We want our own small underwater ROV for the inspection crews, who check quay walls, ship bottoms, intake screens and reservoir dams in salt and fresh water. It has to move in any direction, hold itself nose-up at 45° under a hull, and know where it is without satellite navigation, because we sell 3D maps. Rated depth is 100 m, IP68. I'd like 1 m/s ahead and station-keeping in a 0.5 m/s cross-current. The camera should look at least 40° up and down, with at least 3,500 lumens. It will bump into walls at up to 0.5 m/s. If the link drops, it must float up by itself.

Power is on board: 14.4 V lithium so our chargers fit, charged without opening anything, and good for 1.2 hours at a mean draw of 200 W. Our tethers have one data pair, a six-pin connector and a strain grip with a 10 mm shackle pin. Expect a 700 N snatch, straight back or sideways. Our tools weigh up to 1 kg in water, mount with four M5 screws on 30 x 50 mm and draw up to 5 A at 14.4 V.

Two people launch it from a small boat, so keep it under 28 kg. It travels in our crates, 700 x 700 x 400 mm inside. A technician on the quay must be able to reach all the main electronics without unplugging the thrusters or lights. We'll build about 20 a year ourselves. Aim for 15,000 euros each in parts and bought-in work, and don't commit us to up-front costs that 20 a year can't pay back.

---

## What the water and the boat ask for

- Pressure at 100 m: 1,025 × 9.81 × 100 = 1.0 MPa.
- Drag ahead at 1 m/s, taking a full 0.60 × 0.34 m front, enough to cover the side grips' area too, and a drag coefficient of 1.2: 0.5 × 1,025 × 1.2 × 0.204 × 1² = 125 N. Sideways at 0.5 m/s it is about 30 N.
- Energy: 200 W × 1.2 h = 240 Wh.
- Wall bump: 26 kg at 0.5 m/s, stopped in an assumed 10 mm, averages 325 N.
- Tether: 700 N, aft or sideways.

## Where thrust, lift and weight go

Foam sits on top and the battery at the bottom, so the vehicle rights itself. The electronics tube lies between them, with the camera dome ahead.

| Choice | Taken | Rejected, and why |
|---|---|---|
| Thrusters | four level, four vertical | two verticals side by side give no pitch, so no nose-up hold |
| Angle of the level four | 30° off the travel axis: 4 × 40 × cos 30° = 139 N | 45° gives 113 N, below the 125 N of drag |
| Battery | its own box | in the tube: even stacked, the packs add 203 mm, which puts the tether socket 716 mm behind the lamps' faces, over the crate |
| Buoyancy | PVC foam, 160 kg/m³ | syntactic foam near 400 kg/m³ lifts 0.63 kg per litre, not 0.87, and costs more |
| Tether post | held at both ends | held at the foot only: 700 × 130 / 467 mm³ = 195 MPa, at the plate's yield |

Sideways the level four give 80 N. The verticals stand 126 mm fore and aft of their middle, so they pitch with 4 × 40 × 0.126 = 20 N·m. Holding 45° needs about 11.9 N·m, if buoyancy acts an estimated 67 mm above the centre of gravity.

## A thruster without a shaft seal

The potted motor runs flooded and drives the propeller directly. At 62 mm pitch, 40 N needs about 40 × 0.062 / 2π = 0.39 N·m. The motor is rated at 0.4 and peaks at 0.55, so the margin is thin; if measured torque runs over, the pitch must be finer. Blade tips clear the nozzle by 1.5 mm.

A 5 mm stainless shaft runs in two polymer bushes, lubricated by water. At 40 N in reverse the shaft collar presses on the bush flange with 40 / 58 mm² = 0.69 MPa. The bush is a wear part and mustn't run dry.

Level thrusters bolt straight to the decks. Each vertical one hangs from one side on a 5 mm bracket. At an estimated 57 N peak, 57 × 87 mm on the section through the bolt holes gives 41 MPa. A 3 mm bracket would see 114 MPa, reversing, which is about the fatigue strength of this alloy.

## Keeping 100 m of water out

The tube is 114 mm outside and 102 inside. At the seal bores the wall is 5 mm and the hoop stress 12 MPa. Aluminium also takes heat from the eight motor controllers, which sit beside tray wings with soft pads against the wall. One flange design serves both ends, with two radial O-rings and one face O-ring.

The battery box has 15 mm walls, which take the lid screws and cable ports. Its floor and lid are 6 mm. Ribs prop the lid over the packs. The worst panels are the floor and lid of the aft bay, 106 × 110 mm: about 0.31 × 1.0 × 106² / 6² = 97 MPa, against a yield of 276. The lamps' 4 mm glass sees about 1.2 × 1.0 × 13² / 4² = 13 MPa, above the 7 usual for annealed borosilicate: it must be thicker or toughened. Two packs hold 288 Wh, each behind a 40 A fuse.

## Frame, tether and handle

Two decks and a base plate, all 6 mm, are tied by bent ribs and by two saddles that carry the tube. The tether's eye is level with the horizontal thrusters, so driving against a taut tether doesn't pitch it. A sideways snatch gives 700 × 130 × 62 / 192 = 29,400 N·mm, or 73 MPa beside the eye.

Four pillars take the handle and top plate past the foam to the decks. Fingers have 27 mm behind the grip and 50 mm below it.

The handle takes one hand, and a second person at a guard would have wet fingers on the edge of 3 mm sheet beside a propeller. Each side therefore has a round nylon grip, 22 mm thick, under two ears of the deck and abreast of the handle. Fingers have 30 mm behind it, and the nearest blade is 80 mm away. Twice the vehicle's weight on one grip, 510 N, gives 510 × 134 / 4 / 1,045 mm³ = 16 MPa in the nylon, 510 × 42 / 288 mm³ = 74 MPa in the ears and 510 × 147 / 975 mm³ = 77 MPa in the deck, over its whole section through the ducts' centres and with no help from the ribs.

The front guards stand 11 mm ahead of the upper lamps and 18 mm ahead of the floats' horns. Even if they give by the whole 10 mm of the stop, they keep both off the wall, by 1 mm; how far they give has to be worked out. With the guards 20 mm further aft, the lamps would hit first. Nose-up at 45° under a hull the lamps lead by (310 + 293 − 321 − 234) × 0.71 = 34 mm, and need a guard of their own.

## Seeing and mapping

The camera tilts ±45° about the dome's centre, so it always looks squarely through the acrylic. Four 1,000-lumen lamps are needed, because three fall short. A Doppler velocity log and an inertial unit track position.

## Processes for twenty a year

Even the thruster pieces reach only 160 a year. The cost aim therefore rules out moulds and castings.

| Pieces | Material | Process and what it asks |
|---|---|---|
| Base, decks, saddles, ribs, brackets, post, tray | aluminium 5052-H32, 3 to 10 mm | laser, bending, drilling; flat outlines and few bend radii |
| Tube, flanges, cap, dome ring, lamp bodies, bezels, reflectors, pillars | aluminium 6061-T6 | turning; round forms, holes drilled after |
| Battery box and lid | aluminium 6061-T6 | milling; 9 mm bay corners |
| Floats and centre cover | PVC foam H160 | milling, then paint |
| Nozzles, motor bases, nose cones, propellers, clamps, camera mount, side grips | PA12 | nylon powder printing; bearing bores reamed |
| Shafts | stainless 316 | turning |
| Circuit boards | FR4 | etched and soldered |

Motors, controllers, packs, computer, modem, log, servo, dome, penetrators and seals are bought. Wetted aluminium is anodised, apart from the painted front guards and the bare top plate. Three zinc anodes protect the frame, the main housing and the battery box.

## Cables that stay put

Thruster and lamp cables run in clips under the decks and on the base plate, or tied along two rails, or both, to an eighteen-port cap at the stern. Cap, tray and leads stay in the frame.

## Building and opening it

1. Fit log, feet, lead and the closed battery box to the base plate.
2. Add saddles, rails, tray and stern cap.
3. Hang the thrusters from the decks, then fit decks, ribs, side grips and lamps.
4. Wire it with the tray in the open.
5. Fit tether post, tube, floats and handle, then trim in a tank.

For service the handle, top plate and centre cover come off, the clamps are slackened, three screws come out at the stern, and tube and dome slide off ahead. No cable is unplugged.

## Check against the brief

| Target | Verdict |
|---|---|
| Crate 700 × 700 × 400 | met: 650 × 600 × 336 mm |
| Under 28 kg | likely, but not shown: 22.2 kg, from 21 kg by comparison with similar vehicles and 1.2 kg for the side grips and for the foam and lead that fresh water asks for; about 25.7 kg by its displacement; to be weighed |
| 100 m, IP68 | not shown: the lamps' glass must first be made thicker or toughened, then all is to be pressure-tested; stresses as above |
| 1 m/s; 0.5 m/s across | to be tested; 139 N against 125, 80 against 30, without the tether's drag. Thrust also falls with speed; both have to be worked out, and stronger thrusters fitted if these fall short |
| Any direction, 45° nose-up | to be tested; 20 N·m against 11.9 |
| Position and maps | sensors fitted; accuracy to be tested |
| Camera 40°, 3,500 lm | angle met: 45°; 4,000 lm at the LEDs, but what leaves the windows is to be tested |
| 14.4 V, 1.2 h at 200 W | met with new packs: 288 Wh against 240; cold and aged packs to be tested |
| Charging shut | met: socket in the box's rear wall, for 16.8 V and 8 A; whether the buyer's charger plugs match is to be asked |
| Tether fit, 700 N | met: two-wire modem, six-pin socket, 12 mm eye, 73 MPa against a yield of 193; the connector's series must still be matched |
| Tool fit, 1 kg, 5 A | holes met; 1 kg carried on estimate, with six of the ten lead weights off in the sea and nine in fresh water; it then hangs an estimated 5° nose-down and 2° down to port in the sea, 7° and 4° in fresh water, until the thrusters level it. 5 A isn't assured: a 5 A fuse may blow if it carries that steadily, and must become 7.5 A, with contacts to suit |
| Floats up | not shown: an estimated 0.3 kg light in the sea, 1% of its weight, and also in fresh water with a 1 kg tool and one lead weight. That takes floats 80 mm high: at 75 mm it would be about 0.3 kg heavy there with the tool, even without lead. The 5 mm between hold 0.95 litres of foam and lift 0.95 × 0.84 = 0.8 kg; one weight takes 0.18 kg of that, so 0.8 − 0.3 − 0.18 = 0.3 kg is left. In the sea this foam costs four lead weights, which must come off in fresh water even without a tool: with all ten it would be 25.7 − 26.0 / 1.025 = 0.3 kg heavy there and sink. Weighing and tank trim must settle it, and the controller must stop the thrusters when the link drops |
| Wall bumps | to be tested; ahead, the guards meet the wall 11 mm before the upper lamps; alongside, the side grips meet it first; nose-up under a hull the upper lamps hit first, and need a guard |
| Electronics access | met for everything in the tube; pack fuses and contactor are in the battery box below it, and reaching them is to be tested |
| 20 a year, 15,000 euros | not costed, so quotes must be added up before release; served by tool-free processes, PVC foam and the shared flange |

Two more trade-offs: the side grips make the vehicle 52 mm wider and take the bumps alongside. The log's guard clears the floor by only 4 mm.

design.py (build123d, millimetres) builds the pieces and their assembly, and ends with product, the parts list, where each made piece names the folder of its shop programs. Its other words: bodies: what moves as one, the first standing still; joins: how the copies of a body hold; joints: a tree, each at 0 in the pose drawn; cables: drawn only; order: each copy with the way it comes from, and how far; show: about six seconds of the product at work; yearly: how many are made in a year; spec: the ratings, loads, sizes and flows of such a product; drives: what moves each axis; tools: tool points with their payload; balances: it walks, flies, swims or balances. Part 1 of 4:

FILE: design.py
"""Eight-thruster underwater inspection ROV. x is to port, y aft, z up."""
import math
from functools import cache
from typing import NamedTuple

from build123d import *


# ---------------------------------------------------------------- frame
MID_Y = -12  # the float is symmetric fore and aft about this; the decks reach further ahead, to the front guards
PLATE_T, SHEET_T, BEND_R, PLATE_CORNER_R = 6, 3, 4, 5
BASE_Z, DECK_Z = 30, 234  # undersides
BASE_TOP, DECK_TOP = BASE_Z + PLATE_T, DECK_Z + PLATE_T
DECK_INNER, DECK_OUTER, DECK_LEDGE = 62, 272, 284
DECK_WINDOW = ((184, 8), 84, 84)  # centre, across, along
SIDE_GRIP_X, SIDE_GRIP_PITCH, SIDE_EAR_W, SIDE_SEAT = 314, 134, 24, 8  # a carrying grip on each side, under two ears of the deck; its seats lie so far above its axis
RIB_W, RIB_LIP, RIB_FOOT = 50, 30, 28
RIB_DROP = DECK_Z - BASE_Z + SHEET_T
RIB_BOLT_IN, FOOT_BOLT_IN, RIB_BOLT_PITCH = 19, 17, 28
FRONT_GUARD, REAR_GUARD, GUARD_SKEW, GUARD_KNEE, GUARD_RUN = (278, -298), (273, 255), 25, 108, 108  # the front guards meet a wall 11 mm before the upper lights
MID_RIB_KNEE, MID_RIB_RUN = 48, 92
GUARD_EYE_DROP, GUARD_EYE_D, GUARD_SLOT_R, GUARD_SLOT_W, GUARD_SLOT_ARC = 59, 15, 12, 3, 80
TAB_DROP, TAB_OUT, TAB_R, TAB_HOLE_D, TAB_CIRCLE_R = 23, 35, 15, 3, 8
BASE_FRONT, BASE_REAR, BASE_WAIST = -212, 188, 112
BASE_EAR = (185, -160)  # it carries the heel of a lower light's clamp
BASE_WINDOWS = ((0, -46, 96, 140), (42, -162, 48, 68), (-136, -62, 32, 56))  # x, y, across, along
SPARE_HOLES, SPARE_PITCH, SPARE_D = ((118, -195), (122, 178)), 10, 3.4
BUFFERS, BUFFER_D, BUFFER_EDGE_R, BUFFER_STUD = ((110, -105), (60, 170)), 25, 2, 6  # it stands on four rubber buffers, with the log's guard 4 mm clear
POST_T, POST_FOOT_YS, POST_HEAD_YS, POST_HEEL, POST_SCREW_IN = 10, (160, 188), (210, 238), 25, 6  # the tether's post spans from base plate to yoke
TETHER_EYE_Y, TETHER_EYE_Z, TETHER_EYE_D, TETHER_EYE_R = 224, 166, 12, 18  # on the thrust line, it takes the shackle of the tether's grip
YOKE_FRONT, YOKE_XS, YOKE_BOLTS = 148, (63, 100), ((73, 158), (90, 172))  # it leads two thirds of the tether's pull to the decks
ANODE, ANODE_STUD, BASE_ANODE = (18, 20), 6, (-135, -8)  # zinc: one on the frame, one on each housing
SADDLE_YS, SADDLE_T, SADDLE_RING_R, SADDLE_EAR = (-185, 70), 10, 76, 122
LEG_IN, LEG_W, LEG_KNEE, LEG_HIP = 70, 16, 94, 150
EAR_SCREW_XS, CLAMP_SCREW_X = (84, 99), 67
LINER_T, LINER_SQUEEZE, LINER_ARC = 2, 0.3, 170
CLAMP_R, CLAMP_GAP, CLAMP_LUG = 66.5, 1, (75, 15)
PAYLOAD_AT, PAYLOAD_PITCH = (125, -60), (30, 50)  # four M5 holes; a tool lies on the base plate, between saddle and light, and reaches into the camera's view
WEIGHT, WEIGHT_X, WEIGHT_PITCH = (36, 70, 7.5), 90, 40
# With this lead it lies level and 0.3 kg light in the sea. With the full payload four weights stay, all to starboard, three of them aft.
# In fresh water the six aft ones stay, and with the full payload only one, aft to starboard.
WEIGHT_STACKS = ((27, 2), (150, 3))  # y, layers; nuts run down fixed studs to any height of stack, and the forward studs take a third layer for trimming in the tank

# ---------------------------------------------------------------- float
FLOAT_GRADE = "rigid closed-cell PVC foam H160, 160 kg/m3"  # it crushes at 3.4 MPa, and 100 m of water are 1 MPa
FLOAT_H, FLOAT_HALF, COVER_HALF, SEAM = 80, 273, 70, 0.6  # high enough to float the full payload in fresh water
FLOAT_TOP = DECK_TOP + FLOAT_H
NOSE_REACH, KNEE_X, SWEEP, KNEE_R, HORN_R = 190, 76, 33.5, 18, 34
CROWN_Y, CROWN_FLAT_R, CROWN_R, SHOULDER_R = -6, 175, 460, 27
DUCT_X, DUCT_MID_Y, DUCT_PITCH, DUCT_D, DUCT_LIP_R = 167, -2, 252, 125, 3
DUCT_YS = (DUCT_MID_Y - DUCT_PITCH / 2, DUCT_MID_Y + DUCT_PITCH / 2)
DRAIN_D, DRAIN_Z, DRAIN_ANGLE, DRAIN_REACH = 12, 44, 108, 105  # the hole in each rear duct's aft wall
NOTCH_X, NOTCH_Y, NOTCH_R, NOTCH_LIP_R = 243, -174, 12, 4
FLOAT_SCREWS = ((112, -194), (230, -266), (252, 20), (112, 180))
FLOAT_POCKET_D, SLEEVE_D, SLEEVE_L, SLEEVE_HEAD_D, SLEEVE_HEAD_L, SLEEVE_BORE = 11, 7, 21, 10.6, 3, 4.5
TUNNEL_R = 67.5
COVER_RELIEF = (22, 12)  # wide and deep, across the underside, where the pillars' holes would leave a feather edge
TOP_HOLE_Y, TOP_HOLE_D = -55, 27
NAMEPLATE, NAMEPLATE_Y = (130, 90, 1.5), -130
TOP_Y, TIE_X = -5, 121
PILLAR_D, PILLAR_HOLE_D, PILLAR_THREAD, PILLAR_DRILLED = 9, 9.4, 14, 17  # they lead the handle's load past the foam to the decks
TOP_OUTLINE = ((121, -33), (157, 34), (103, 22), (70, 33), (45, 48))
TOP_WINDOW, TOP_WINDOW_AFT, TOP_WINDOW_R = (108, 58), 9, 12  # gloved fingers go in behind the grip, and the foam is open down to the housing
TOP_SPARE = ((100, 7), (144, 22), (80, -27), (89, -27), (98, -27), (107, -27), (30, -27), (16, 43), (37, 43))
TOP_SPARE_D = 3
BAR_L, BAR_W, BAR_T, BAR_SCREW_X = 138, 10, 4, 62
BAR_CORE = (80, 10)  # long and deep, inside the grip
GRIP_R, GRIP_L, GRIP_TAPER, GRIP_END_R = 11, 100, 12, 7.5
GRIP_BOND, GRIP_LAND = 0.5, 8  # an elastic bond lets the nylon grow along the bar; a land in the middle sets its thickness

# ---------------------------------------------------------------- main housing
HULL_Z, HULL_FRONT = 207, -211  # axis, and the front flange's face
TUBE_D, TUBE_BORE, TUBE_L = 114, 102, 310
MOUTH_D, MOUTH_L, SEAL_BORE, SEAL_L = 106, 10, 104, 30  # the O-rings pass the lock screws' holes in the mouth untouched
RIM_D, RIM_T, FLANGE_BORE, FLANGE_L, SEAL_PLAY = 130, 8, 84, 36, 0.16  # the anodic coat takes 0.05 of the play
GROOVE_ZS, GROOVE_W, GROOVE_D = (-21, -28), 4.15, 99.2  # for O-rings 99 x 3
FACE_GROOVE_R, FACE_GROOVE_W, FACE_GROOVE_DEEP = 50.25, 3.4, 1.9  # for an O-ring 98 x 2.5
BOLT_R, LOCK_IN, TRAY_BOLT_R = 59, 5, 46
BOW_LOCKS, STERN_LOCKS = (0, 180, 270), (90, 210, 330)  # a driver reaches those at the stern with the housing in its frame
JACK_R = 55  # two M3 screws run in here bear on the tube's end and draw the flange
HULL_REAR = HULL_FRONT + TUBE_L + 2 * RIM_T
DOME_R, DOME_WALL, DOME_FLANGE_D, DOME_FLANGE_T = 50, 4, 110, 5
DOME_Y = HULL_FRONT - DOME_FLANGE_T
RING_T, RING_BORE, RING_GAP, RING_CHAMFER = 10, 101, 0.2, 1
CAP_D, CAP_RIM_T, CAP_LIP, CAP_CROWN_D, CHAMBER_D, CHAMBER_DEEP, CAP_T = 133, 8, 3, 104, 94, 16, 12  # a hat, whose crown is wider inside than the flange's bore
CAP_FACE = CHAMBER_DEEP + CAP_T
PORT_RS = (21.5, 41.5)  # 21.5 from port to port: a slotted 16 mm socket, 22.3 across, passes between the heads
FITTING_L, FITTING_THREAD, FITTING_HEX, FITTING_HEAD_D, GLAND_D = 20, 14, 16, 18, 15  # the usual M10 subsea penetrator
STERN_PLATE_T, STERN_PLATE_DROP = 10, 20  # it keeps cap and tray on the rails while the tube is off
TETHER_SOCKET = (16, 60)  # its sleeve stands clear of the penetrators, for finger and thumb
SEAT_R = TUBE_D / 2 + LINER_T - LINER_SQUEEZE

# inside the housing, heights from its axis
TRAY_W, TRAY_NOSE_W, TRAY_NOSE_Y, TRAY_SCREW_X = 96, 46, -192, 43
WING_OUT, WING_LEAN, GAP_PAD = 49.4, 17, (14, 32, 2)  # beside each motor controller a wing of the tray presses a soft pad on the tube's wall
TRAY_EDGE, TRAY_SLOT = 39.5, (36, 14)  # leads pass between the wings and through the open slot aft, with their plugs on
TRAY_RING_D, TRAY_RING_T, LEDGE_L, LEDGE_H = 101.2, 6, 14, 10
TRAY_RING_YS = (HULL_FRONT + FLANGE_L + 2, HULL_REAR - FLANGE_L)
STANDOFF_L, BOARD_T, BOARD_CORNER_R = 10, 1.6, 2
BOARD_Z = STANDOFF_L - SHEET_T / 2
CONTROL, CONTROL_Y, CONTROL_PITCH = (76, 80), 14, (68, 72)
POWER, POWER_Y, POWER_PITCH, POWER_MID_POSTS_Y = (48, 168), -27, (32, 158), -6
COMPUTER, COMPUTER_Y, COMPUTER_HOLES = (56, 85), -122, (49, 58)  # Raspberry Pi hole pattern
ETHERNET_X = 18
MODEM, MODEM_AT, LEAK = (42, 30, 20), (-15, -53), (12, 6, 2)
IMU, IMU_Y = (22, 22, 8), -185  # on the camera's mount, away from the fields of the drive currents
ESC, ESC_X, ESC_YS = (17, 32, 7), 35, (34, -8, -50, -92)
POWER_STUD, POWER_PLUG_X, POWER_PLUG_AHEAD, POWER_FEED_Y, PAYLOAD_FEED_Y = (10, 40), 15, 5, 51, -103
SIDE_SOCKET_X, END_SOCKET_Y = 33, 34  # on the control board, from its middle
ESC_SOCKET_YS, LIGHT_SOCKET_YS = (2, -6, -14, -22), (12, 22)
REAR_SOCKETS, FRONT_SOCKETS = {"supply": 0, "leak": 11, "pressure": -14, "log": 21, "payload": -24}, {"modem": -23, "computer": -8, "inertial": 8, "servo": 21}
BOX_SOCKET = (16, 10)
SIGNAL_X, SIGNAL_AHEAD, TRAY_PASS_Y, LEAK_PASS_X = 42, 21, 65, 14
DESICCANT, DESICCANT_Y = (40, 30, 8), -140
FORK_IN, FORK_H = 18, 18
FORK_T = 5  # each arm of the camera's fork
FORK_OUT = FORK_IN + FORK_T
SERVO, SERVO_X, SERVO_AHEAD, SERVO_SCREW_YS = (21, 23, 12), FORK_IN + 1, 6, (-8.5, 19.5)
CHEEK_IN, CHEEK_OUT, HORN_WEB, CRADLE_T = 13, 17, 1.5, 5
CAMERA_SIDE, CAMERA_BACK, CAMERA_SCREW = 25, 8, 10
MOUNT_SCREW_X, MOUNT_SCREW_Y, SPLINE_D, SPLINE_FLAT, PIVOT_D = 16, 33, 5, 2, 3

# ---------------------------------------------------------------- battery box and velocity log
BOX, BOX_Y, BOX_R, BOX_WALL, BOX_FLOOR, LID_T = (136, 350, 50), -40, 8, 15, 6, 6
BAY_R, BAY_RIB, BAY_L, NOTCH_W, NOTCH_FLOOR = 9, 6, 204, 18, 20
LID_SEAL_OUT, LID_SCREW_IN, LID_SCREW_PITCH, LID_END_SCREW_X = 4, 4.5, 64, 28
BOX_FOOT_X, BOX_FOOT_YS, BOX_ANODE_Y = 61, (-70, 155), -45
POLE_X, POLE_Z, LOW_PORT_Z, OUTER_PORT = 13, 36, 14, (38, 26)  # ports in the rear wall; plus is to starboard
STOP_KNOB, CHARGE_SOCKET = (22, 52), (16, 45)  # both reach to the stern
PACK, PAD = (49, 203, 42), (36, 180, 3)  # eight 21700 cells in two nested layers, with their protection board behind them
FUSE, FUSE_Y, BOX_LEAK_Y = (88, 14, 33), 89, 148
RELAY, RELAY_AT, HALL, HALL_AT = (44, 30, 33), (-25, 122), (22, 20, 33), (POLE_X, 117)
DVL_D, DVL_H, DVL_AT, DVL_SCREW_R, DVL_LEAD_Z = 66, 22, (-30, -162), 24, 11  # its face lies 4 mm inside the guard
LOG_PASS_D = 20  # the log's lead goes through the base plate with its penetrator on it
LOG_GUARD, LOG_GUARD_H, LOG_GUARD_R, LOG_GUARD_EDGE, LOG_GUARD_PITCH, LOG_GUARD_SEAT, LOG_PLAY = 76, 26, 16, 3, 57, 11, 0.5

# ---------------------------------------------------------------- thruster: z along the shaft, y toward the foot
VECTOR_ANGLE, FRONT_THRUSTER, REAR_THRUSTER, LIFT_Z = 30, (210, -249), (214, 225), 190
NOZZLE_R, THROAT_R, NOZZLE_L = 54, 46, 46
FOOT_Y, FOOT_SIDE, FOOT_PITCH, BRACKET_W, BRACKET_DROP, BRACKET_BOLT_PITCH = 68, 30, 19, 40, 60, 22
BRACKET_T, BRACKET_BEND_R = 5, 6.5  # it carries a vertical thruster's reversing thrust on one side
STRUT_TIP_R, STRUT_TIP_W, STRUT_TIP_Z, STRUT_SCREW_R = 49.8, 9, -16, 52.5
HUB_D, HUB_BACK, HUB_FRONT, SPIGOT_D, SPIGOT_L = 41, -26, -16, 36, 2
STEM_D, STEM_END, BUSH_D, BUSH_PRESS, BUSH_L, BUSH_FLANGE = 11.8, 10, 7, 0.04, 6, (11, 1)
STATOR_D, STATOR_BORE, STATOR_Z, STATOR_L = 28, 12, -13, 22
MAGNET_D, MAGNET_BORE, MAGNET_Z, MAGNET_L = 35, 29, -11, 25
SHAFT_D, SHAFT_L, COLLAR = 5, 58, (10, 6)
BUSH_PLAY, END_PLAY, ROTOR_GAP = 0.1, 0.4, 0.15  # room for stem and bushes to swell, warm and wet; the collar is set on a feeler gauge
ROTOR_BORE, ROTOR_LEAD_IN, TENON_PLAY, TENON_L = 3.5, 0.2, 0.08, 7  # the play takes the bore's anodic coat and a film of epoxy
SHAFT_STUD, NUT_POCKET = (3, 5), (7.2, 4)  # the tenon's threaded end, and its nut's room in the propeller's hub
ROTOR_FACE, ROTOR_END = STEM_END + BUSH_FLANGE[1] + ROTOR_GAP, 20
PROP_R, PROP_PITCH, PROP_END, PROP_SCREW_X, BLADE_Z = 44.5, 62, 26, 9, 6
VENT_D, VENT_R = 4, 9  # through rotor base and hub: air leaves and water flushes the motor
BLADE = ((18.5, 17, 3), (28, 26, 2.4), (37, 32, 2), (45, 32, 1.6))  # radius, chord, thickness
CONE_L, CONE_SCREW_X, CONE_SCREW_Z, LEAD_Y, LEAD_SLOT, LEAD_EXIT_Z = 52, 12.5, -33, 11.5, 6.6, -46
CONE_POCKET_D, CONE_LEDGE_Z = 6.4, -60  # from this ledge to the tip the screws' pockets lie open to the side, and leave no feather edge

# ---------------------------------------------------------------- light: z along the beam, 0 at the bezel's face
UPPER_LIGHT, LOWER_LIGHT, LIGHT_RISE = (270, -310), (169, -276), 29
BEZEL_D, BEZEL_BORE, BEZEL_T, BEZEL_SCREW_R = 48, 28, 6.8, 20.5
BEZEL_SINK_D, BEZEL_SINK = 5.3, 2.5  # counterbores for ISO 4762 M2.5
WINDOW_D, WINDOW_T, BODY_FACE, BODY_FLANGE_T, BARREL_D, LIGHT_L = 34, 4, -7, 7, 40, 90
LAMP_BORE, LAMP_DEEP, DRIVER_BORE, DRIVER_END, LED_T = 26, 14, 20, -74, 1.6
LAMP_GROOVE_R, LAMP_GROOVE_W, LAMP_GROOVE_DEEP = 15.25, 2.1, 1.15  # for an O-ring 29 x 1.5
LED_Z = BODY_FACE - LAMP_DEEP
REFLECTOR_D, REFLECTOR_L, REFLECTOR_THROAT, REFLECTOR_MOUTH = 25.8, 12.2, 10, 24
REFLECTOR_FOOT, REFLECTOR_RELIEF, LED_WIRE_R = 14, 2.5, 8.5  # the wires come through the LED's disc to pads under the relief
COLLAR_Z, COLLAR_W, COLLAR_D, COLLAR_FOOT, COLLAR_SCREW_X, PINCH_Y, PINCH_W = -81, 18, 50, 28, 8, 26, 11
HEEL_L, HEEL_H, HEEL_TOE_H, HEEL_SCREW_Z = 22, 16, 9, -105  # the clamp's foot runs on behind the light
NUT_TRAP, NUT_FLOOR = 7.3, 4.5  # four M4 nuts lie in the foot
LIGHT_LEAD_Y, LIGHT_PASS_D = -186, 13

# ---------------------------------------------------------------- cable ways
LEAD_D, THIN_D, CABLE_GRIP = 6, 4, 0.2  # clips and ties press so far into a cable's sheath
RAIL_X, RAIL_W, RAIL_DROP, RAIL_YS = 62, 18, 56, (-195, 165)  # a rail on each side, under the saddles, carries the cables and the housing's stern
RAIL_Z = HULL_Z - RAIL_DROP - PLATE_T  # its underside
LANES = {"front lift": (-6, 3, LEAD_D), "front": (0, 3, LEAD_D), "lights": (6, 3, LEAD_D), "thin": (-3, 7, THIN_D), "rear lift": (3, 8.2, LEAD_D),
         "splice": (8.5, 6, 12)}  # outboard of the rail's middle, below it, and diameter
SPLICE, SPLICE_Y = (LANES["splice"][2], 40), 8  # the two lights of a side share one cable from here aft
STRAP_W, STRAP_T, STRAP_HEAD = 4.8, 1.2, (6, 7, 5)
STRAPS = {"Lead tie": ((-95, -60), ("front lift",)), "Splice tie": ((14, 42), ("front lift", "thin", "splice")),
          "Rail tie": ((90,), ("front lift", "thin", "lights")), "Loom tie": ((154,), ("front lift", "thin", "rear lift", "lights"))}  # where, and the cables that each bears on
DECK_TURN, DECK_DESCENT_X, REAR_DESCENT = (237, -55), 81, (110, 202)  # corners of the thrusters' leads under the decks
FRONT_CLIP_AT, SIDE_CLIPS_AT, CROSS_CLIPS_AT, REAR_CLIPS_AT = 29, (74, 126), (42, 122), (32, 102)  # along each run
BASE_LANE_X, BASE_CLIP_YS, THIN_LANE_X, THIN_CLIP_YS = 76, (-125, -55), 95, (-110, -70)
PAYLOAD_SOCKET, PAYLOAD_SOCKET_Y, POST_CLIP_AT = (12, 40), -70, (204, 126)
CLIP_WALL, CLIP_W, CLIP_TAB_T, CLIP_SCREW_OUT = 1.5, 10, 3, 6

EDGE = 0.4  # chamfer on small turned pieces, and on the cut edges of the large plates and the battery box
WINDOW_FROM = 12  # smaller openings in a plate are holes
PITCH = {2: 0.4, 2.5: 0.45, 3: 0.5, 4: 0.7, 5: 0.8, 10: 1.5}
SIDES = (1, -1)
UP, DOWN, AFT, AHEAD = (0, 0, 1), (0, 0, -1), (0, 1, 0), (0, -1, 0)
ON = (Align.CENTER, Align.CENTER, Align.MIN)
UNDER = (Align.CENTER, Align.CENTER, Align.MAX)


# ================================================================ places
def spot(x, y, z, out=UP):
    """The mouth of a hole, or the seat of a screw's head; its z points out of the work."""
    return Plane((x, y, z), z_dir=out).location


def outward(place):
    return Plane(place).z_dir


def polar(r, angle):
    return r * math.cos(math.radians(angle)), r * math.sin(math.radians(angle))


def circle(r, count, z, start=0, out=UP):
    return [spot(*polar(r, start + 360 * k / count), z, out) for k in range(count)]


def level(points, z, out=UP):
    return [spot(x, y, z, out) for x, y in points]


def radial(r, count, z, start=0):
    return on_rim(r, [start + 360 * k / count for k in range(count)], z)


def on_rim(r, angles, z):
    return [spot(*polar(r, a), z, (*polar(1, a), 0)) for a in angles]


def corners(across, along, y=0):
    return [(s * across / 2, y + e * along / 2) for e in SIDES for s in SIDES]


def both(points):
    """Points of the port side, then their twins to starboard."""
    return [(s * x, y) for s in SIDES for x, y in points]


def whole(half):
    """A closed outline from its port half."""
    return [*half, *[(-x, y) for x, y in reversed(half)]]


def into(place, *point):
    return (place * Pos(*point)).position


def plan(place, *point):
    p = into(place, *point)
    return p.X, p.Y


def thruster_at(origin, shaft, foot):
    return Plane(origin, x_dir=Vector(foot).cross(Vector(shaft)), z_dir=shaft).location


def ribs(side):
    """Front guard, middle rib and rear guard; x points outboard."""
    turn = 90 - 90 * side
    return [Pos(side * FRONT_GUARD[0], FRONT_GUARD[1], DECK_Z) * Rot(0, 0, turn - side * GUARD_SKEW),
            Pos(side * DECK_OUTER, MID_Y, DECK_Z) * Rot(0, 0, turn),
            Pos(side * REAR_GUARD[0], REAR_GUARD[1], DECK_Z) * Rot(0, 0, turn + side * GUARD_SKEW)]


TOE_X, TOE_Y = polar(1, 90 - VECTOR_ANGLE)
THRUSTERS = [thruster_at((s * x, y, DECK_Z - FOOT_Y), (-s * TOE_X, end * TOE_Y, 0), UP)
             for (x, y), end in ((FRONT_THRUSTER, -1), (REAR_THRUSTER, 1)) for s in SIDES]
THRUSTERS += [thruster_at((s * DUCT_X, y, LIFT_Z), UP, (-s, 0, 0)) for y in DUCT_YS for s in SIDES]
RIGHT_HANDED, LEFT_HANDED = (0, 3, 4, 7), (1, 2, 5, 6)
BRACKETS = [Pos(s * (DUCT_X - FOOT_Y), y, DECK_Z) * Rot(0, 0, 90 - 90 * s) for y in DUCT_YS for s in SIDES]
LIGHTS = [Plane((s * x, y, z + LIGHT_RISE), x_dir=(1, 0, 0), z_dir=AHEAD).location
          for (x, y), z in ((UPPER_LIGHT, DECK_TOP), (LOWER_LIGHT, BASE_TOP)) for s in SIDES]
BOW = Plane((0, HULL_FRONT, HULL_Z), x_dir=(1, 0, 0), z_dir=AHEAD).location
STERN = Plane((0, HULL_REAR, HULL_Z), x_dir=(-1, 0, 0), z_dir=AFT).location
AXIS, EYE, BATTERY = Pos(0, 0, HULL_Z), Pos(0, DOME_Y, HULL_Z), Pos(0, BOX_Y, BASE_TOP)
HANDLE = Pos(0, TOP_Y, FLOAT_TOP)
GRIPS = [HANDLE * Pos(0, 0, SHEET_T + BAR_T / 2) * Rot(0, turn, 0) for turn in (0, 180)]
BAR_PLACE = GRIPS[0] * Pos(0, BAR_W / 2, 0) * Rot(90, 0, 0)
PILLARS = [(BAR_SCREW_X, TOP_Y), (TIE_X, TOP_Y)]
SIDE_GRIP_BOLTS = [(SIDE_GRIP_X, TOP_Y + e * SIDE_GRIP_PITCH / 2) for e in (-1, 1)]
SIDE_GRIPS = [Pos(s * SIDE_GRIP_X, TOP_Y, DECK_Z - SIDE_SEAT) for s in SIDES]
TRAY_RINGS = [Pos(0, y, HULL_Z) * Rot(0, 0, turn) for y, turn in zip(TRAY_RING_YS, (0, 180))]

RIB_RUNS = (GUARD_RUN, MID_RIB_RUN, GUARD_RUN)
RIB_TOP_BOLTS = [plan(r, -RIB_BOLT_IN, e * RIB_BOLT_PITCH / 2) for r in ribs(1) for e in SIDES]
RIB_FOOT_BOLTS = [plan(r, -run - FOOT_BOLT_IN, e * RIB_BOLT_PITCH / 2) for r, run in zip(ribs(1), RIB_RUNS) for e in SIDES]
BRACKET_BOLTS = [plan(b, -RIB_BOLT_IN, e * BRACKET_BOLT_PITCH / 2) for b in BRACKETS[::2] for e in SIDES]
EAR_SCREWS = [(x, y) for y in SADDLE_YS for x in EAR_SCREW_XS]
LEG_SCREWS = [(LEG_IN + LEG_W / 2, y) for y in SADDLE_YS]
WEIGHTS = [spot(s * WEIGHT_X, y, BASE_TOP + k * WEIGHT[2]) for y, layers in WEIGHT_STACKS for k in range(layers) for s in SIDES]
WEIGHT_STUDS = [(x, y, BASE_TOP + layers * WEIGHT[2]) for at, layers in WEIGHT_STACKS for x, y in corners(2 * WEIGHT_X, WEIGHT_PITCH, at)]
POST_FOOT_SCREWS, POST_HEAD_SCREWS = [[(0, front + POST_SCREW_IN), (0, back - POST_SCREW_IN)] for front, back in (POST_FOOT_YS, POST_HEAD_YS)]
YOKE_Z = DECK_Z - PLATE_T
POST_PLACE = Plane((-POST_T / 2, 0, 0), x_dir=AFT, z_dir=(1, 0, 0)).location
LOG = Pos(*DVL_AT, BASE_Z - LOG_GUARD_H)
LOG_PASS = (-THIN_LANE_X, DVL_AT[1])
PAYLOAD_HOLES = [(PAYLOAD_AT[0] + x, y) for x, y in corners(*PAYLOAD_PITCH, PAYLOAD_AT[1])]
DVL_SCREWS, LOG_GUARD_SCREWS = [polar(DVL_SCREW_R, a) for a in (30, 150, 270)], corners(LOG_GUARD_PITCH, LOG_GUARD_PITCH)
BOX_FEET = both([(BOX_FOOT_X, y) for y in BOX_FOOT_YS])
LID_SCREWS = both([(BOX[0] / 2 - LID_SCREW_IN, (k - 2.5) * LID_SCREW_PITCH) for k in range(6)]
                  + [(LID_END_SCREW_X, e * (BOX[1] / 2 - LID_SCREW_IN)) for e in SIDES])
BAY_W = (BOX[0] - 2 * BOX_WALL - BAY_RIB) / 2
BAY_X, BAY_Y = (BAY_RIB + BAY_W) / 2, BOX_WALL + (BAY_L - BOX[1]) / 2
FOOT_SPOTS = [spot(x, FOOT_Y, z, AFT) for x, z in corners(FOOT_PITCH, FOOT_PITCH)]
STRUT_SPOTS = radial(STRUT_SCREW_R, 4, STRUT_TIP_Z, 45)
COLLAR_SPOTS = [spot(s * COLLAR_SCREW_X, -LIGHT_RISE, z, AHEAD) for z in (COLLAR_Z, HEEL_SCREW_Z) for s in SIDES]
TRAY_SCREWS = [plan(r, s * TRAY_SCREW_X, TRAY_RING_T + LEDGE_L / 2) for r in TRAY_RINGS for s in SIDES]
MOUNT_SCREWS = [(s * MOUNT_SCREW_X, DOME_Y + MOUNT_SCREW_Y) for s in SIDES]
CONTROL_HOLES, POWER_HOLES = corners(*CONTROL_PITCH), corners(*POWER_PITCH) + both([(POWER_PITCH[0] / 2, POWER_MID_POSTS_Y)])
CONTROL_POSTS, POWER_POSTS = [(x, y + CONTROL_Y) for x, y in CONTROL_HOLES], [(x, y + POWER_Y) for x, y in POWER_HOLES]
COMPUTER_POSTS = corners(*COMPUTER_HOLES, COMPUTER_Y - 10)
STERN_PLATE = STERN * Pos(0, 0, CAP_RIM_T)
RAIL_SCREW_YS = (*SADDLE_YS, HULL_REAR + CAP_RIM_T + STERN_PLATE_T / 2)
CAP_BOLTS = circle(BOLT_R, 6, CAP_RIM_T, 30)  # three above the axis, then three through the stern plate

# The rear cap's ports, as (to port, up) from the axis
INNER_R, OUTER_R = PORT_RS
MOTOR_PORTS = [(s * x, z) for x, z in (polar(OUTER_R, -15), polar(OUTER_R, 15), polar(OUTER_R, -45), polar(INNER_R, 0)) for s in SIDES]
LIGHT_PORTS, POWER_PORTS = both([polar(OUTER_R, 45)]), both([polar(OUTER_R, -75)])
PAYLOAD_PORT, LOG_PORT = both([polar(INNER_R, -60)])
VENT_PORT, TETHER_PORT = both([polar(OUTER_R, 75)])
BOX_SIGNAL_PORT, SENSOR_PORT = both([polar(INNER_R, 60)])
PORTS = [*MOTOR_PORTS, *LIGHT_PORTS, *POWER_PORTS, PAYLOAD_PORT, LOG_PORT, VENT_PORT, TETHER_PORT, BOX_SIGNAL_PORT, SENSOR_PORT]


def port(x, z):
    return spot(x, HULL_REAR + CAP_FACE, HULL_Z + z, AFT)


def deck_clips(start, end, distances, hand, shift=0.0):
    """Clips under both decks, along a run of the port one. Their screws lie left of it (hand 1) or right, and they are shifted that way."""
    a, way = Vector(*start, DECK_Z), (Vector(end) - Vector(start)).normalized()
    tab = Vector(UP).cross(way) * hand
    return [Plane((s * p.X, p.Y, p.Z), x_dir=(s * tab.X, tab.Y, 0), z_dir=DOWN).location for p in (a + way * d + tab * shift for d in distances) for s in SIDES]


def base_clip(x, y, toward):
    return Plane((x, y, BASE_TOP), x_dir=(toward, 0, 0), z_dir=UP).location


FRONT_RISE, REAR_RISE = [plan(t, 0, 0, LEAD_EXIT_Z) for t in THRUSTERS[:4:2]]
DECK_DESCENT = (DECK_DESCENT_X, DECK_TURN[1])
CLIPS = {  # the room in each kind, across and high, and where its copies are
    "Lead clip": ((LEAD_D - CABLE_GRIP,) * 2, deck_clips(FRONT_RISE, DECK_TURN, [FRONT_CLIP_AT], 1) + deck_clips(REAR_RISE, REAR_DESCENT, REAR_CLIPS_AT, 1)),
    "Twin clip": ((LEAD_D + THIN_D - 2 * CABLE_GRIP, LEAD_D - CABLE_GRIP),
                  deck_clips(FRONT_RISE, DECK_TURN, SIDE_CLIPS_AT, -1, THIN_D / 2) + deck_clips(DECK_TURN, DECK_DESCENT, CROSS_CLIPS_AT, -1, THIN_D / 2)),
    "Small clip": ((THIN_D - CABLE_GRIP,) * 2, [*[base_clip(s * BASE_LANE_X, y, s) for y in BASE_CLIP_YS for s in SIDES], *[base_clip(-THIN_LANE_X, y, -1) for y in THIN_CLIP_YS],
                                                Plane((POST_T / 2, *POST_CLIP_AT), x_dir=AFT, z_dir=(1, 0, 0)).location]),
    "Socket clip": ((PAYLOAD_SOCKET[0],) * 2, [base_clip(THIN_LANE_X, PAYLOAD_SOCKET_Y - PAYLOAD_SOCKET[1] / 4, -1)])}
CLIP_SCREWS = [c * Pos(room[0] / 2 + CLIP_SCREW_OUT, 0, CLIP_TAB_T) for room, clips in CLIPS.values() for c in clips]
DECK_CLIP_SCREWS = [c for c in CLIP_SCREWS if outward(c).Z < -0.5]
BASE_CLIP_SCREWS = [c for c in CLIP_SCREWS if outward(c).Z > 0.5]
POST_CLIP_SCREW, = [c for c in CLIP_SCREWS if outward(c).X > 0.5]


# ================================================================ holes
class Holes(NamedTuple):
    """Like holes: d is the thread's size where they are tapped, depth is drilled, thread is tapped, sink is the countersink across."""
    spots: list
    d: float
    depth: float
    thread: float = 0
    sink: float = 0


def bore(*groups):
    for h in groups:
        with Locations(*h.spots):
            Cylinder(h.d / 2, h.thread or h.depth, align=UNDER, mode=Mode.SUBTRACT)
            if 0 < h.thread < h.depth:
                Cylinder((h.d - PITCH[h.d]) / 2, h.depth, align=UNDER, mode=Mode.SUBTRACT)
            if h.sink:
                Cone(h.d / 2, h.sink / 2, (h.sink - h.d) / 2, align=UNDER, mode=Mode.SUBTRACT)


def through(points, t, d, tapped=False, sink=0, top=None):
    return Holes([spot(x, y, t if top is None else top) for x, y in points], d, t, t * tapped, sink)


DECK_HOLES = [
    through([*RIB_TOP_BOLTS, *BRACKET_BOLTS, *EAR_SCREWS, *YOKE_BOLTS, *SIDE_GRIP_BOLTS], PLATE_T, 5.5, sink=11.2),
    through([plan(t * f, 0, 0) for t in THRUSTERS[:4:2] for f in FOOT_SPOTS], PLATE_T, 3.4, sink=6.72),
    through([plan(LIGHTS[0] * c, 0, 0) for c in COLLAR_SPOTS], PLATE_T, 4.5),
    through(FLOAT_SCREWS, PLATE_T, 4, tapped=True),
    through([plan(c, 0, 0) for c in DECK_CLIP_SCREWS[::2]], PLATE_T, 3, tapped=True),
    through(PILLARS, PLATE_T, 5.5)]
TOP_EMPTY_HOLES = through(both(TOP_SPARE), SHEET_T, TOP_SPARE_D)
BASE_EMPTY_HOLES = [
    through(both([(x + i * SPARE_PITCH, y + k * SPARE_PITCH) for x, y in SPARE_HOLES for i in (0, 1) for k in (-1, 0, 1)]), PLATE_T, SPARE_D),
    through(PAYLOAD_HOLES, PLATE_T, 5, tapped=True)]
BASE_HOLES = [
    through(both(RIB_FOOT_BOLTS + LEG_SCREWS) + [(x, y + BOX_Y) for x, y in BOX_FEET] + POST_FOOT_SCREWS, PLATE_T, 5.5),
    through([plan(LOG, *p) for p in DVL_SCREWS], PLATE_T, 3.4, sink=6.72),
    through([plan(LOG, *p) for p in LOG_GUARD_SCREWS], PLATE_T, 4, tapped=True),
    through([plan(light * c, 0, 0) for light in LIGHTS[2:] for c in COLLAR_SPOTS], PLATE_T, 4.5),
    *BASE_EMPTY_HOLES,
    through([plan(c, 0, 0) for c in BASE_CLIP_SCREWS], PLATE_T, 3, tapped=True),
    through([s[:2] for s in WEIGHT_STUDS] + both(BUFFERS), PLATE_T, 5, tapped=True)]
BASE_ANODE_HOLE = through([BASE_ANODE], PLATE_T, 5, tapped=True)
POST_HOLES = Holes([spot(y, z, POST_T / 2, out) for screws, z, out in ((POST_FOOT_SCREWS, BASE_TOP, AHEAD), (POST_HEAD_SCREWS, YOKE_Z, AFT)) for _, y in screws], 5, 17, 14)
POST_CLIP_HOLE = through([tuple(POST_CLIP_SCREW.position)[1:]], POST_T, 3, tapped=True)
YOKE_HOLES = [through(both(YOKE_BOLTS), PLATE_T, 5.5), through(POST_HEAD_SCREWS, PLATE_T, 5.5, sink=11.2)]
RAIL_HOLES = Holes(level([(0, y) for y in RAIL_SCREW_YS], 0, DOWN), 4.5, PLATE_T, sink=8.96)
STERN_PLATE_HOLES = [through([plan(b, 0, 0) for b in CAP_BOLTS[3:]], STERN_PLATE_T, 3.4),
                     Holes([spot(s * RAIL_X, -RAIL_DROP, STERN_PLATE_T / 2, AHEAD) for s in SIDES], 4, 15, 12)]
SADDLE_HOLES = [
    Holes([spot(s * x, DECK_Z, SADDLE_T / 2, AFT) for s in SIDES for x in EAR_SCREW_XS], 5, 15, 12),
    Holes([spot(s * LEG_SCREWS[0][0], BASE_TOP, SADDLE_T / 2, AHEAD) for s in SIDES], 5, 15, 12),
    Holes([spot(s * CLAMP_SCREW_X, HULL_Z - CLAMP_GAP / 2, SADDLE_T / 2, AFT) for s in SIDES], 4, 14, 11),
    Holes([spot(s * RAIL_X, HULL_Z - RAIL_DROP, SADDLE_T / 2, AHEAD) for s in SIDES], 4, 15, 12)]
TUBE_HOLES = [Holes([*on_rim(TUBE_D / 2, STERN_LOCKS, LOCK_IN), *on_rim(TUBE_D / 2, BOW_LOCKS, TUBE_L - LOCK_IN)], 3.4, 6)]
RIM_HOLES = Holes(circle(BOLT_R, 6, 0, 90) + circle(JACK_R, 2, 0), 3, RIM_T, RIM_T)
FLANGE_HOLES = [Holes(on_rim((MOUTH_D - SEAL_PLAY) / 2, BOW_LOCKS + STERN_LOCKS, -RIM_T - LOCK_IN), 3, 8.5, 7),  # one flange serves at both ends
                Holes(circle(TRAY_BOLT_R, 4, -FLANGE_L, 45, DOWN), 3, 9, 7.5)]
RING_HOLES = Holes(circle(BOLT_R, 6, RING_T, 90), 3.4, RING_T)
CAP_HOLES = [Holes(CAP_BOLTS + circle(JACK_R, 2, CAP_RIM_T), 3.4, CAP_RIM_T), through(PORTS, CAP_T, 10, tapped=True, top=CAP_FACE)]
CAP_ANODE_HOLE = Holes([spot(0, 0, CAP_FACE)], 5, 9, 7.5)
BOX_LID_HOLES = Holes([spot(x, y, BOX[2]) for x, y in LID_SCREWS], 4, 15, 12)
BOX_FOOT_HOLES = Holes([spot(x, y, 0, DOWN) for x, y in BOX_FEET], 5, 15, 12)
BOX_PORTS = Holes([spot(x, BOX[1] / 2, z, AFT) for x, z in both([(POLE_X, POLE_Z)]) + both([(POLE_X, LOW_PORT_Z)]) + both([OUTER_PORT])], 10, BOX_WALL, BOX_WALL)
BOX_ANODE_HOLE = Holes([spot(-BOX[0] / 2, BOX_ANODE_Y, BOX[2] / 2, (-1, 0, 0))], 5, 9, 7.5)
LID_HOLES = through(LID_SCREWS, LID_T, 4.5)
TRAY_HOLES = [through(CONTROL_POSTS + POWER_POSTS + COMPUTER_POSTS, SHEET_T, 4.2), through(MOUNT_SCREWS, SHEET_T, 3, tapped=True)]
BAR_HOLES = Holes([spot(s * BAR_SCREW_X, BAR_T / 2, BAR_W / 2, AFT) for s in SIDES], 5.5, BAR_T)
COVER_HOLES = through(both(PILLARS[:1]), FLOAT_H, PILLAR_HOLE_D)
DRAIN_HOLE = Holes([Pos(DUCT_X, DUCT_YS[1]) * s for s in on_rim(DRAIN_REACH, [DRAIN_ANGLE], DRAIN_Z)], DRAIN_D, DRAIN_REACH - DUCT_D / 2 + 1)
PILLAR_HOLES = Holes([spot(0, 0, FLOAT_H), spot(0, 0, 0, DOWN)], 5, PILLAR_DRILLED, PILLAR_THREAD)
ROTOR_HOLES = through(both([(PROP_SCREW_X, 0)]), ROTOR_END - ROTOR_FACE, 3, tapped=True, top=ROTOR_END)
VENTS = [(0, e * VENT_R) for e in SIDES]
ROTOR_VENTS = through(VENTS, ROTOR_END - ROTOR_FACE, VENT_D, top=ROTOR_END)
BODY_HOLES = Holes(circle(BEZEL_SCREW_R, 4, BODY_FACE, 90), 2.5, 5.5, 4.5)
BEZEL_HOLES = [Holes(circle(BEZEL_SCREW_R, 4, 0, 90), 2.9, BEZEL_T), Holes(circle(BEZEL_SCREW_R, 4, 0, 90), BEZEL_SINK_D, BEZEL_SINK),
               Holes(circle(BEZEL_SCREW_R, 4, 0, 45), 2, BEZEL_T)]


def section(points):
    """Half the section of a round piece, as (radius, z)."""
    with BuildSketch(Plane.XZ) as half:
        Polygon(*points, align=None)
    return half.sketch


def annulus(r, width, z):
    with BuildSketch(Plane.XY.offset(z)) as ring:
        Circle(r + width / 2)
        Circle(r - width / 2, mode=Mode.SUBTRACT)
    return ring.sketch


def cut_edges(part, *empty):
    """Both rims of a flat piece's outline, of its windows, and of the holes that no screw fills."""
    centres = [plan(s, 0, 0) for h in empty for s in h.spots]
    rims = [(w, w.bounding_box()) for f in part.faces().filter_by(Plane.XY) for w in f.wires()]
    return [e for w, b in rims if b.size.X > WINDOW_FROM or any(math.dist(c, (b.center().X, b.center().Y)) < 0.1 for c in centres) for e in w.edges()]


def mirrored(part):
    with BuildPart() as twin:
        add(part)
        mirror(about=Plane.YZ, mode=Mode.REPLACE)
    return twin.part


# ================================================================ float
@cache
def float_plan():
    horn = NOSE_REACH + (FLOAT_HALF - KNEE_X) * math.tan(math.radians(SWEEP))
    with BuildSketch() as outline:
        Polygon(*whole([(KNEE_X, MID_Y - NOSE_REACH), (FLOAT_HALF, MID_Y - horn), (FLOAT_HALF, MID_Y + horn), (KNEE_X, MID_Y + NOSE_REACH)]), align=None)
        fillet([v for v in outline.vertices() if abs(v.X) > DUCT_X], HORN_R)
        fillet([v for v in outline.vertices() if abs(v.X) < DUCT_X], KNEE_R)
    return outline.sketch


def crown_height(r):
    return FLOAT_H - CROWN_R + math.sqrt(CROWN_R ** 2 - max(r - CROWN_FLAT_R, 0) ** 2)


@cache
def float_skin():
    """All three sections as one body: flat amidships, falling toward the horns, with a round shoulder."""
    rim = 400
    with BuildPart() as skin:
        extrude(float_plan(), FLOAT_H + 10)
        with BuildSketch(Plane.YZ.shift_origin((0, CROWN_Y, 0))):
            with BuildLine():
                Polyline((CROWN_FLAT_R, FLOAT_H), (0, FLOAT_H), (0, -10), (rim, -10), (rim, crown_height(rim)))
                RadiusArc((CROWN_FLAT_R, FLOAT_H), (rim, crown_height(rim)), CROWN_R)
            make_face()
        revolve(axis=Axis((0, CROWN_Y, 0), UP), mode=Mode.INTERSECT)
        walls = [f for f in skin.faces() if abs(f.normal_at().Z) < 1e-3]
        fillet([e for f in walls for e in f.edges() if e.bounding_box().min.Z > 1], SHOULDER_R)
    return skin.part


@cache
def make_port_float():
    with BuildPart() as side:
        add(float_skin())
        split(bisect_by=Plane.YZ.offset(COVER_HALF + SEAM / 2))
        with BuildSketch():
            with Locations((NOTCH_X, NOTCH_Y)):
                RectangleRounded(100, 200, NOTCH_R, align=(Align.MIN, Align.MAX))
        extrude(amount=FLOAT_H, mode=Mode.SUBTRACT)
        in_notch = [e for e in side.edges() if (b := e.bounding_box()).min.X > NOTCH_X - 0.1 and b.max.Y < NOTCH_Y + 0.1 and b.max.Z > 1]
        fillet([e for e in in_notch if e.geom_type != GeomType.LINE or e.bounding_box().max.Z < FLOAT_H - SHOULDER_R - 5 and abs(e.center().Y - NOTCH_Y + NOTCH_R) > 0.1 and abs(e.center().X - NOTCH_X - NOTCH_R) > 0.1], NOTCH_LIP_R)
        with Locations(*[(DUCT_X, y) for y in DUCT_YS]):
            Cylinder(DUCT_D / 2, FLOAT_H, align=ON, mode=Mode.SUBTRACT)
        ducts = [f for f in side.faces().filter_by(GeomType.CYLINDER) if abs(f.bounding_box().size.X - DUCT_D) < 0.5]
        fillet([e for f in ducts for e in f.edges() if e.bounding_box().min.Z > 1], DUCT_LIP_R)
        bore(through(FLOAT_SCREWS, FLOAT_H, SLEEVE_D), through(PILLARS[1:], FLOAT_H, PILLAR_HOLE_D),
             through(FLOAT_SCREWS, FLOAT_H - SLEEVE_L, FLOAT_POCKET_D, top=FLOAT_H), DRAIN_HOLE)
    return side.part


def make_starboard_float():
    return mirrored(make_port_float())


@cache
def make_centre_cover():
    with BuildPart() as cover:
        add(float_skin())
        Box(2 * COVER_HALF - SEAM, 600, 200, mode=Mode.INTERSECT)
        with Locations((0, 0, HULL_Z - DECK_TOP)):
            Cylinder(TUNNEL_R, 600, rotation=(90, 0, 0), mode=Mode.SUBTRACT)
        with BuildSketch(Plane.XY.offset(FLOAT_H)):
            with Locations((0, TOP_Y + TOP_WINDOW_AFT)):
                RectangleRounded(*TOP_WINDOW, TOP_WINDOW_R)
        extrude(amount=-FLOAT_H, mode=Mode.SUBTRACT)
        with Locations((0, TOP_Y)):
            Box(2 * COVER_HALF, *COVER_RELIEF, align=ON, mode=Mode.SUBTRACT)
        bore(through([(0, TOP_HOLE_Y)], FLOAT_H, TOP_HOLE_D), COVER_HOLES)
    return cover.part


def make_float_sleeve():
    with BuildPart() as sleeve:
        Cylinder(SLEEVE_D / 2 - 0.1, SLEEVE_L, align=ON)
        chamfer(sleeve.edges().sort_by(Axis.Z)[0], 0.4)
        with Locations((0, 0, SLEEVE_L)):
            Cylinder(SLEEVE_HEAD_D / 2, SLEEVE_HEAD_L, align=ON)
        Hole(SLEEVE_BORE / 2)
    return sleeve.part


def nameplate_flat():
    with BuildSketch() as flat:
        RectangleRounded(*NAMEPLATE[:2], 5)
    return flat.sketch

def make_nameplate():
    with BuildPart() as plate:
        extrude(nameplate_flat(), NAMEPLATE[2])
    return plate.part


def top_plate_flat():
    with BuildSketch() as flat:
        Polygon(*whole(TOP_OUTLINE), align=None)
        fillet(flat.vertices(), 2)
        with Locations((0, TOP_WINDOW_AFT)):
            RectangleRounded(*TOP_WINDOW, TOP_WINDOW_R, mode=Mode.SUBTRACT)
        with Locations(*both([(TIE_X, 0), (BAR_SCREW_X, 0)])):
            Circle(2.75, mode=Mode.SUBTRACT)
        with Locations(*both(TOP_SPARE)):
            Circle(TOP_SPARE_D / 2, mode=Mode.SUBTRACT)
    return flat.sketch


def make_top_plate():
    with BuildPart() as plate:
        extrude(top_plate_flat(), SHEET_T)
        chamfer(cut_edges(plate, TOP_EMPTY_HOLES), EDGE)
    return plate.part


def make_pillar():
    with BuildPart() as pillar:
        Cylinder(PILLAR_D / 2, FLOAT_H, align=ON)
        chamfer(pillar.edges().filter_by(GeomType.CIRCLE), EDGE)
        bore(PILLAR_HOLES)
    return pillar.part


def handle_bar_flat():
    """Seen from ahead: a deep core between two thin tails."""
    lower = [(BAR_CORE[0] / 2, -BAR_CORE[1] / 2), (GRIP_L / 2, -BAR_T / 2), (BAR_L / 2, -BAR_T / 2)]
    with BuildSketch() as flat:
        Polygon(*whole([*lower, *[(x, -y) for x, y in reversed(lower)]]), align=None)
    return flat.sketch


def make_handle_bar():
    with BuildPart() as bar:
        extrude(handle_bar_flat(), BAR_W)
        bore(BAR_HOLES)
    return bar.part


def make_grip_half():
    with BuildPart() as grip:
        with BuildSketch():
            Polygon(*whole([(GRIP_L / 2, 0), (GRIP_L / 2, GRIP_END_R), (GRIP_L / 2 - GRIP_TAPER, GRIP_R)]), align=None)
        revolve(axis=Axis.X, revolution_arc=180)
        split(bisect_by=Plane.XY.offset(SEAM / 2))
        with BuildSketch(Plane.XZ):
            add(handle_bar_flat())
            offset(amount=GRIP_BOND, kind=Kind.INTERSECTION)
            Rectangle(GRIP_LAND, 2 * GRIP_R, mode=Mode.SUBTRACT)
            Rectangle(GRIP_LAND, BAR_CORE[1])
        extrude(amount=BAR_W / 2 + GRIP_BOND, both=True, mode=Mode.SUBTRACT)
    return grip.part


def make_side_grip():
    """A round bar along y, with flats on top for the deck's ears and a seat for each nut below."""
    ends = [(0, e * SIDE_GRIP_PITCH / 2) for e in SIDES]
    with BuildPart() as grip:
        Cylinder(GRIP_R, SIDE_GRIP_PITCH + SIDE_EAR_W, rotation=(90, 0, 0))
        fillet(grip.edges().filter_by(GeomType.CIRCLE), 3)
        with Locations(*[(x, y, SIDE_SEAT) for x, y in ends]):
            Box(2 * GRIP_R, SIDE_EAR_W + 1, GRIP_R, align=ON, mode=Mode.SUBTRACT)
        bore(through(ends, 2 * SIDE_SEAT, 5.5, top=SIDE_SEAT), Holes(level(ends, -GRIP_R, DOWN), 16, GRIP_R - SIDE_SEAT))
    return grip.part


# ================================================================ frame
def deck_flat():
    front, _, rear = ribs(1)
    edge = NOSE_REACH - 2
    horn = (224, edge + (224 - KNEE_X) * math.tan(math.radians(SWEEP)))
    out = SIDE_GRIP_X + GRIP_R - 2  # the side grip stands proud of its ears
    ears = [(x, y + e * SIDE_EAR_W / 2) for _, y in SIDE_GRIP_BOLTS for x, e in ((DECK_OUTER, -1), (out, -1), (out, 1), (DECK_OUTER, 1))]
    with BuildSketch() as flat:
        Polygon((DECK_INNER, MID_Y - edge), (KNEE_X, MID_Y - edge), (horn[0], MID_Y - horn[1]),
                plan(front, -3, -RIB_W / 2), plan(front, -3, RIB_W / 2), (DECK_LEDGE, NOTCH_Y - 4), (DECK_OUTER, NOTCH_Y + 4),
                *ears, (DECK_OUTER, MID_Y + 214), plan(rear, -3, -RIB_W / 2), plan(rear, -3, RIB_W / 2),
                (horn[0], MID_Y + horn[1]), (KNEE_X, MID_Y + edge), (DECK_INNER, MID_Y + edge), align=None)
        fillet(flat.vertices(), PLATE_CORNER_R)
        with Locations(PILLARS[0]):
            Circle(8)
        with Locations(*[(DUCT_X, y) for y in DUCT_YS]):
            Circle(DUCT_D / 2, mode=Mode.SUBTRACT)
        with Locations(DECK_WINDOW[0]):
            RectangleRounded(*DECK_WINDOW[1:], 15, mode=Mode.SUBTRACT)
        with Locations((UPPER_LIGHT[0], LIGHT_LEAD_Y)):
            Circle(LIGHT_PASS_D / 2, mode=Mode.SUBTRACT)
        with Locations(*[(DECK_INNER, y) for y in SADDLE_YS]):  # a key reaches the hull clamps
            SlotOverall(20, 9, mode=Mode.SUBTRACT)
    return flat.sketch


@cache
def make_port_deck():
    with BuildPart() as deck:
        extrude(deck_flat(), PLATE_T)
        chamfer(cut_edges(deck), EDGE)
        bore(*DECK_HOLES)
    return deck.part


def make_starboard_deck():
    return mirrored(make_port_deck())


def base_flat():
    front, _, rear = ribs(1)
    toe, arm = -GUARD_RUN - 5, DECK_OUTER - MID_RIB_RUN - 5
    with BuildSketch() as flat:
        Polygon(*whole([(92, BASE_FRONT), (138, -254), plan(front, toe, -RIB_W / 2), plan(front, toe, RIB_W / 2), BASE_EAR,
                        (BASE_WAIST, BASE_EAR[1]), (BASE_WAIST, -122), (arm, -100), (arm, MID_Y + RIB_W / 2), (BASE_WAIST, 40),
                        (BASE_WAIST, 150), plan(rear, toe, -RIB_W / 2), plan(rear, toe, RIB_W / 2), (135, 216), (92, BASE_REAR)]), align=None)
        fillet(flat.vertices(), PLATE_CORNER_R)
        for x, y, across, along in BASE_WINDOWS:
            with Locations((x, y)):
                RectangleRounded(across, along, 15, mode=Mode.SUBTRACT)
        with Locations(LOG_PASS):
            Circle(LOG_PASS_D / 2, mode=Mode.SUBTRACT)
    return flat.sketch


def make_base_plate():
    with BuildPart() as base:
        extrude(base_flat(), PLATE_T)
        bore(*BASE_HOLES, BASE_ANODE_HOLE)
        chamfer(cut_edges(base, *BASE_EMPTY_HOLES), EDGE)
    return base.part


def make_log_guard():
    """A stone or a pipe meets this rim, and not the log's face."""
    with BuildPart() as guard:
        with BuildSketch():
            RectangleRounded(LOG_GUARD, LOG_GUARD, LOG_GUARD_R)
        extrude(amount=LOG_GUARD_H)
        fillet(guard.edges().group_by(Axis.Z)[0], LOG_GUARD_EDGE)
        with BuildSketch(Plane.YZ):  # the lead's way out
            with Locations((0, (LOG_GUARD_H + DVL_LEAD_Z) / 2)):
                SlotCenterToCenter(LOG_GUARD_H - DVL_LEAD_Z, 6, rotation=90)
        extrude(amount=-LOG_GUARD, mode=Mode.SUBTRACT)
        bore(through([(0, 0)], LOG_GUARD_H, DVL_D + 2 * LOG_PLAY, sink=DVL_D + 4 * LOG_PLAY), through(LOG_GUARD_SCREWS, LOG_GUARD_H, 4.5),
             through(LOG_GUARD_SCREWS, LOG_GUARD_H - LOG_GUARD_SEAT, 8))
    return guard.part


def post_flat():
    """Seen from port, as (y, z)."""
    (toe, heel), (front, back), ankle = POST_FOOT_YS, POST_HEAD_YS, BASE_TOP + POST_HEEL
    with BuildSketch() as flat:
        Polygon((toe, BASE_TOP), (heel, BASE_TOP), (heel, ankle), (back, TETHER_EYE_Z), (back, YOKE_Z), (front, YOKE_Z), (front, TETHER_EYE_Z), (toe, ankle), align=None)
        with Locations((TETHER_EYE_Y, TETHER_EYE_Z)):
            Circle(TETHER_EYE_R)
        fillet([v for v in flat.vertices() if BASE_TOP < v.Y < YOKE_Z and v.X < TETHER_EYE_Y + TETHER_EYE_R - 0.1], 10)
        with Locations((TETHER_EYE_Y, TETHER_EYE_Z)):
            Circle(TETHER_EYE_D / 2, mode=Mode.SUBTRACT)
    return flat.sketch


def make_tether_post():
    with BuildPart() as post:
        extrude(post_flat(), POST_T)
        bore(POST_HOLES, POST_CLIP_HOLE)
    return post.part


def yoke_flat():
    """Two arms under the decks' inner corners, and a bar across them, behind the cap's cables."""
    (inner, outer), (front, back) = YOKE_XS, POST_HEAD_YS
    with BuildSketch() as flat:
        Polygon(*whole([(inner - 13, front), (inner, front - 13), (inner, YOKE_FRONT), (outer, YOKE_FRONT), (outer, front - 22), (inner - 5, back)]), align=None)
        fillet(flat.vertices(), PLATE_CORNER_R)
    return flat.sketch


def make_tether_yoke():
    with BuildPart() as yoke:
        extrude(yoke_flat(), PLATE_T)
        bore(*YOKE_HOLES)
    return yoke.part


def rail_flat():
    with BuildSketch() as flat:
        with Locations((0, RAIL_YS[0])):
            RectangleRounded(RAIL_W, RAIL_YS[1] - RAIL_YS[0], PLATE_CORNER_R, align=(Align.CENTER, Align.MIN))
    return flat.sketch


def make_cable_rail():
    with BuildPart() as rail:
        extrude(rail_flat(), PLATE_T)
        bore(RAIL_HOLES)
    return rail.part


def stern_plate_flat():
    """Seen from astern, about the housing's axis: a cradle under the cap's crown, with a foot on each rail."""
    with BuildSketch() as flat:
        Circle(CAP_D / 2)
        Rectangle(2 * RAIL_X + RAIL_W, 2 * RAIL_DROP)
        Circle(CAP_CROWN_D / 2 + 0.5, mode=Mode.SUBTRACT)
        split(bisect_by=Plane.XZ.offset(STERN_PLATE_DROP))
        fillet(flat.vertices().group_by(Axis.Y)[-1], 2)
    return flat.sketch


def make_stern_plate():
    with BuildPart() as plate:
        extrude(stern_plate_flat(), STERN_PLATE_T)
        bore(*STERN_PLATE_HOLES)
    return plate.part


def rib_line(knee, run):
    """The outer face of a rib from its lip under the deck to its foot under the base plate, as (x, z)."""
    return [(-RIB_LIP, 0), (0, 0), (0, -knee), (-run, -RIB_DROP), (-run - RIB_FOOT, -RIB_DROP)]


BRACKET_LINE = [(-RIB_LIP, 0), (0, 0), (0, -BRACKET_DROP)]


def bent_section(line, t=SHEET_T, bend_r=BEND_R):
    """Sheet that follows the line on its outside, with one radius at all bends."""
    outer = [Vector(p) for p in line]
    inward = [(b - a).normalized().cross(Vector(UP)) for a, b in zip(outer, outer[1:])]
    inner = [p + (m + n) * t / (1 + m.dot(n)) for p, m, n in zip(outer, inward[:1] + inward, inward + inward[-1:])]
    with BuildSketch(Plane.XZ) as cut:
        Polygon(*inner, *reversed(outer), align=None)
        for points, r in ((outer, bend_r + t), (inner, bend_r)):
            fillet([v for v in cut.vertices() if any((Vector(v) - p).length < 1e-4 for p in points[1:-1])], r)
    return cut.sketch


def rib(knee, run):
    with BuildPart() as strip:
        extrude(bent_section(rib_line(knee, run)), RIB_W / 2, both=True)
        bore(through([(-RIB_BOLT_IN, e * RIB_BOLT_PITCH / 2) for e in SIDES], SHEET_T, 5.5, top=0),
             through([(-run - FOOT_BOLT_IN, e * RIB_BOLT_PITCH / 2) for e in SIDES], SHEET_T, 5.5, top=SHEET_T - RIB_DROP))
    return strip.part


def make_middle_rib():
    return rib(MID_RIB_KNEE, MID_RIB_RUN)


def make_rear_guard():
    return rib(GUARD_KNEE, GUARD_RUN)
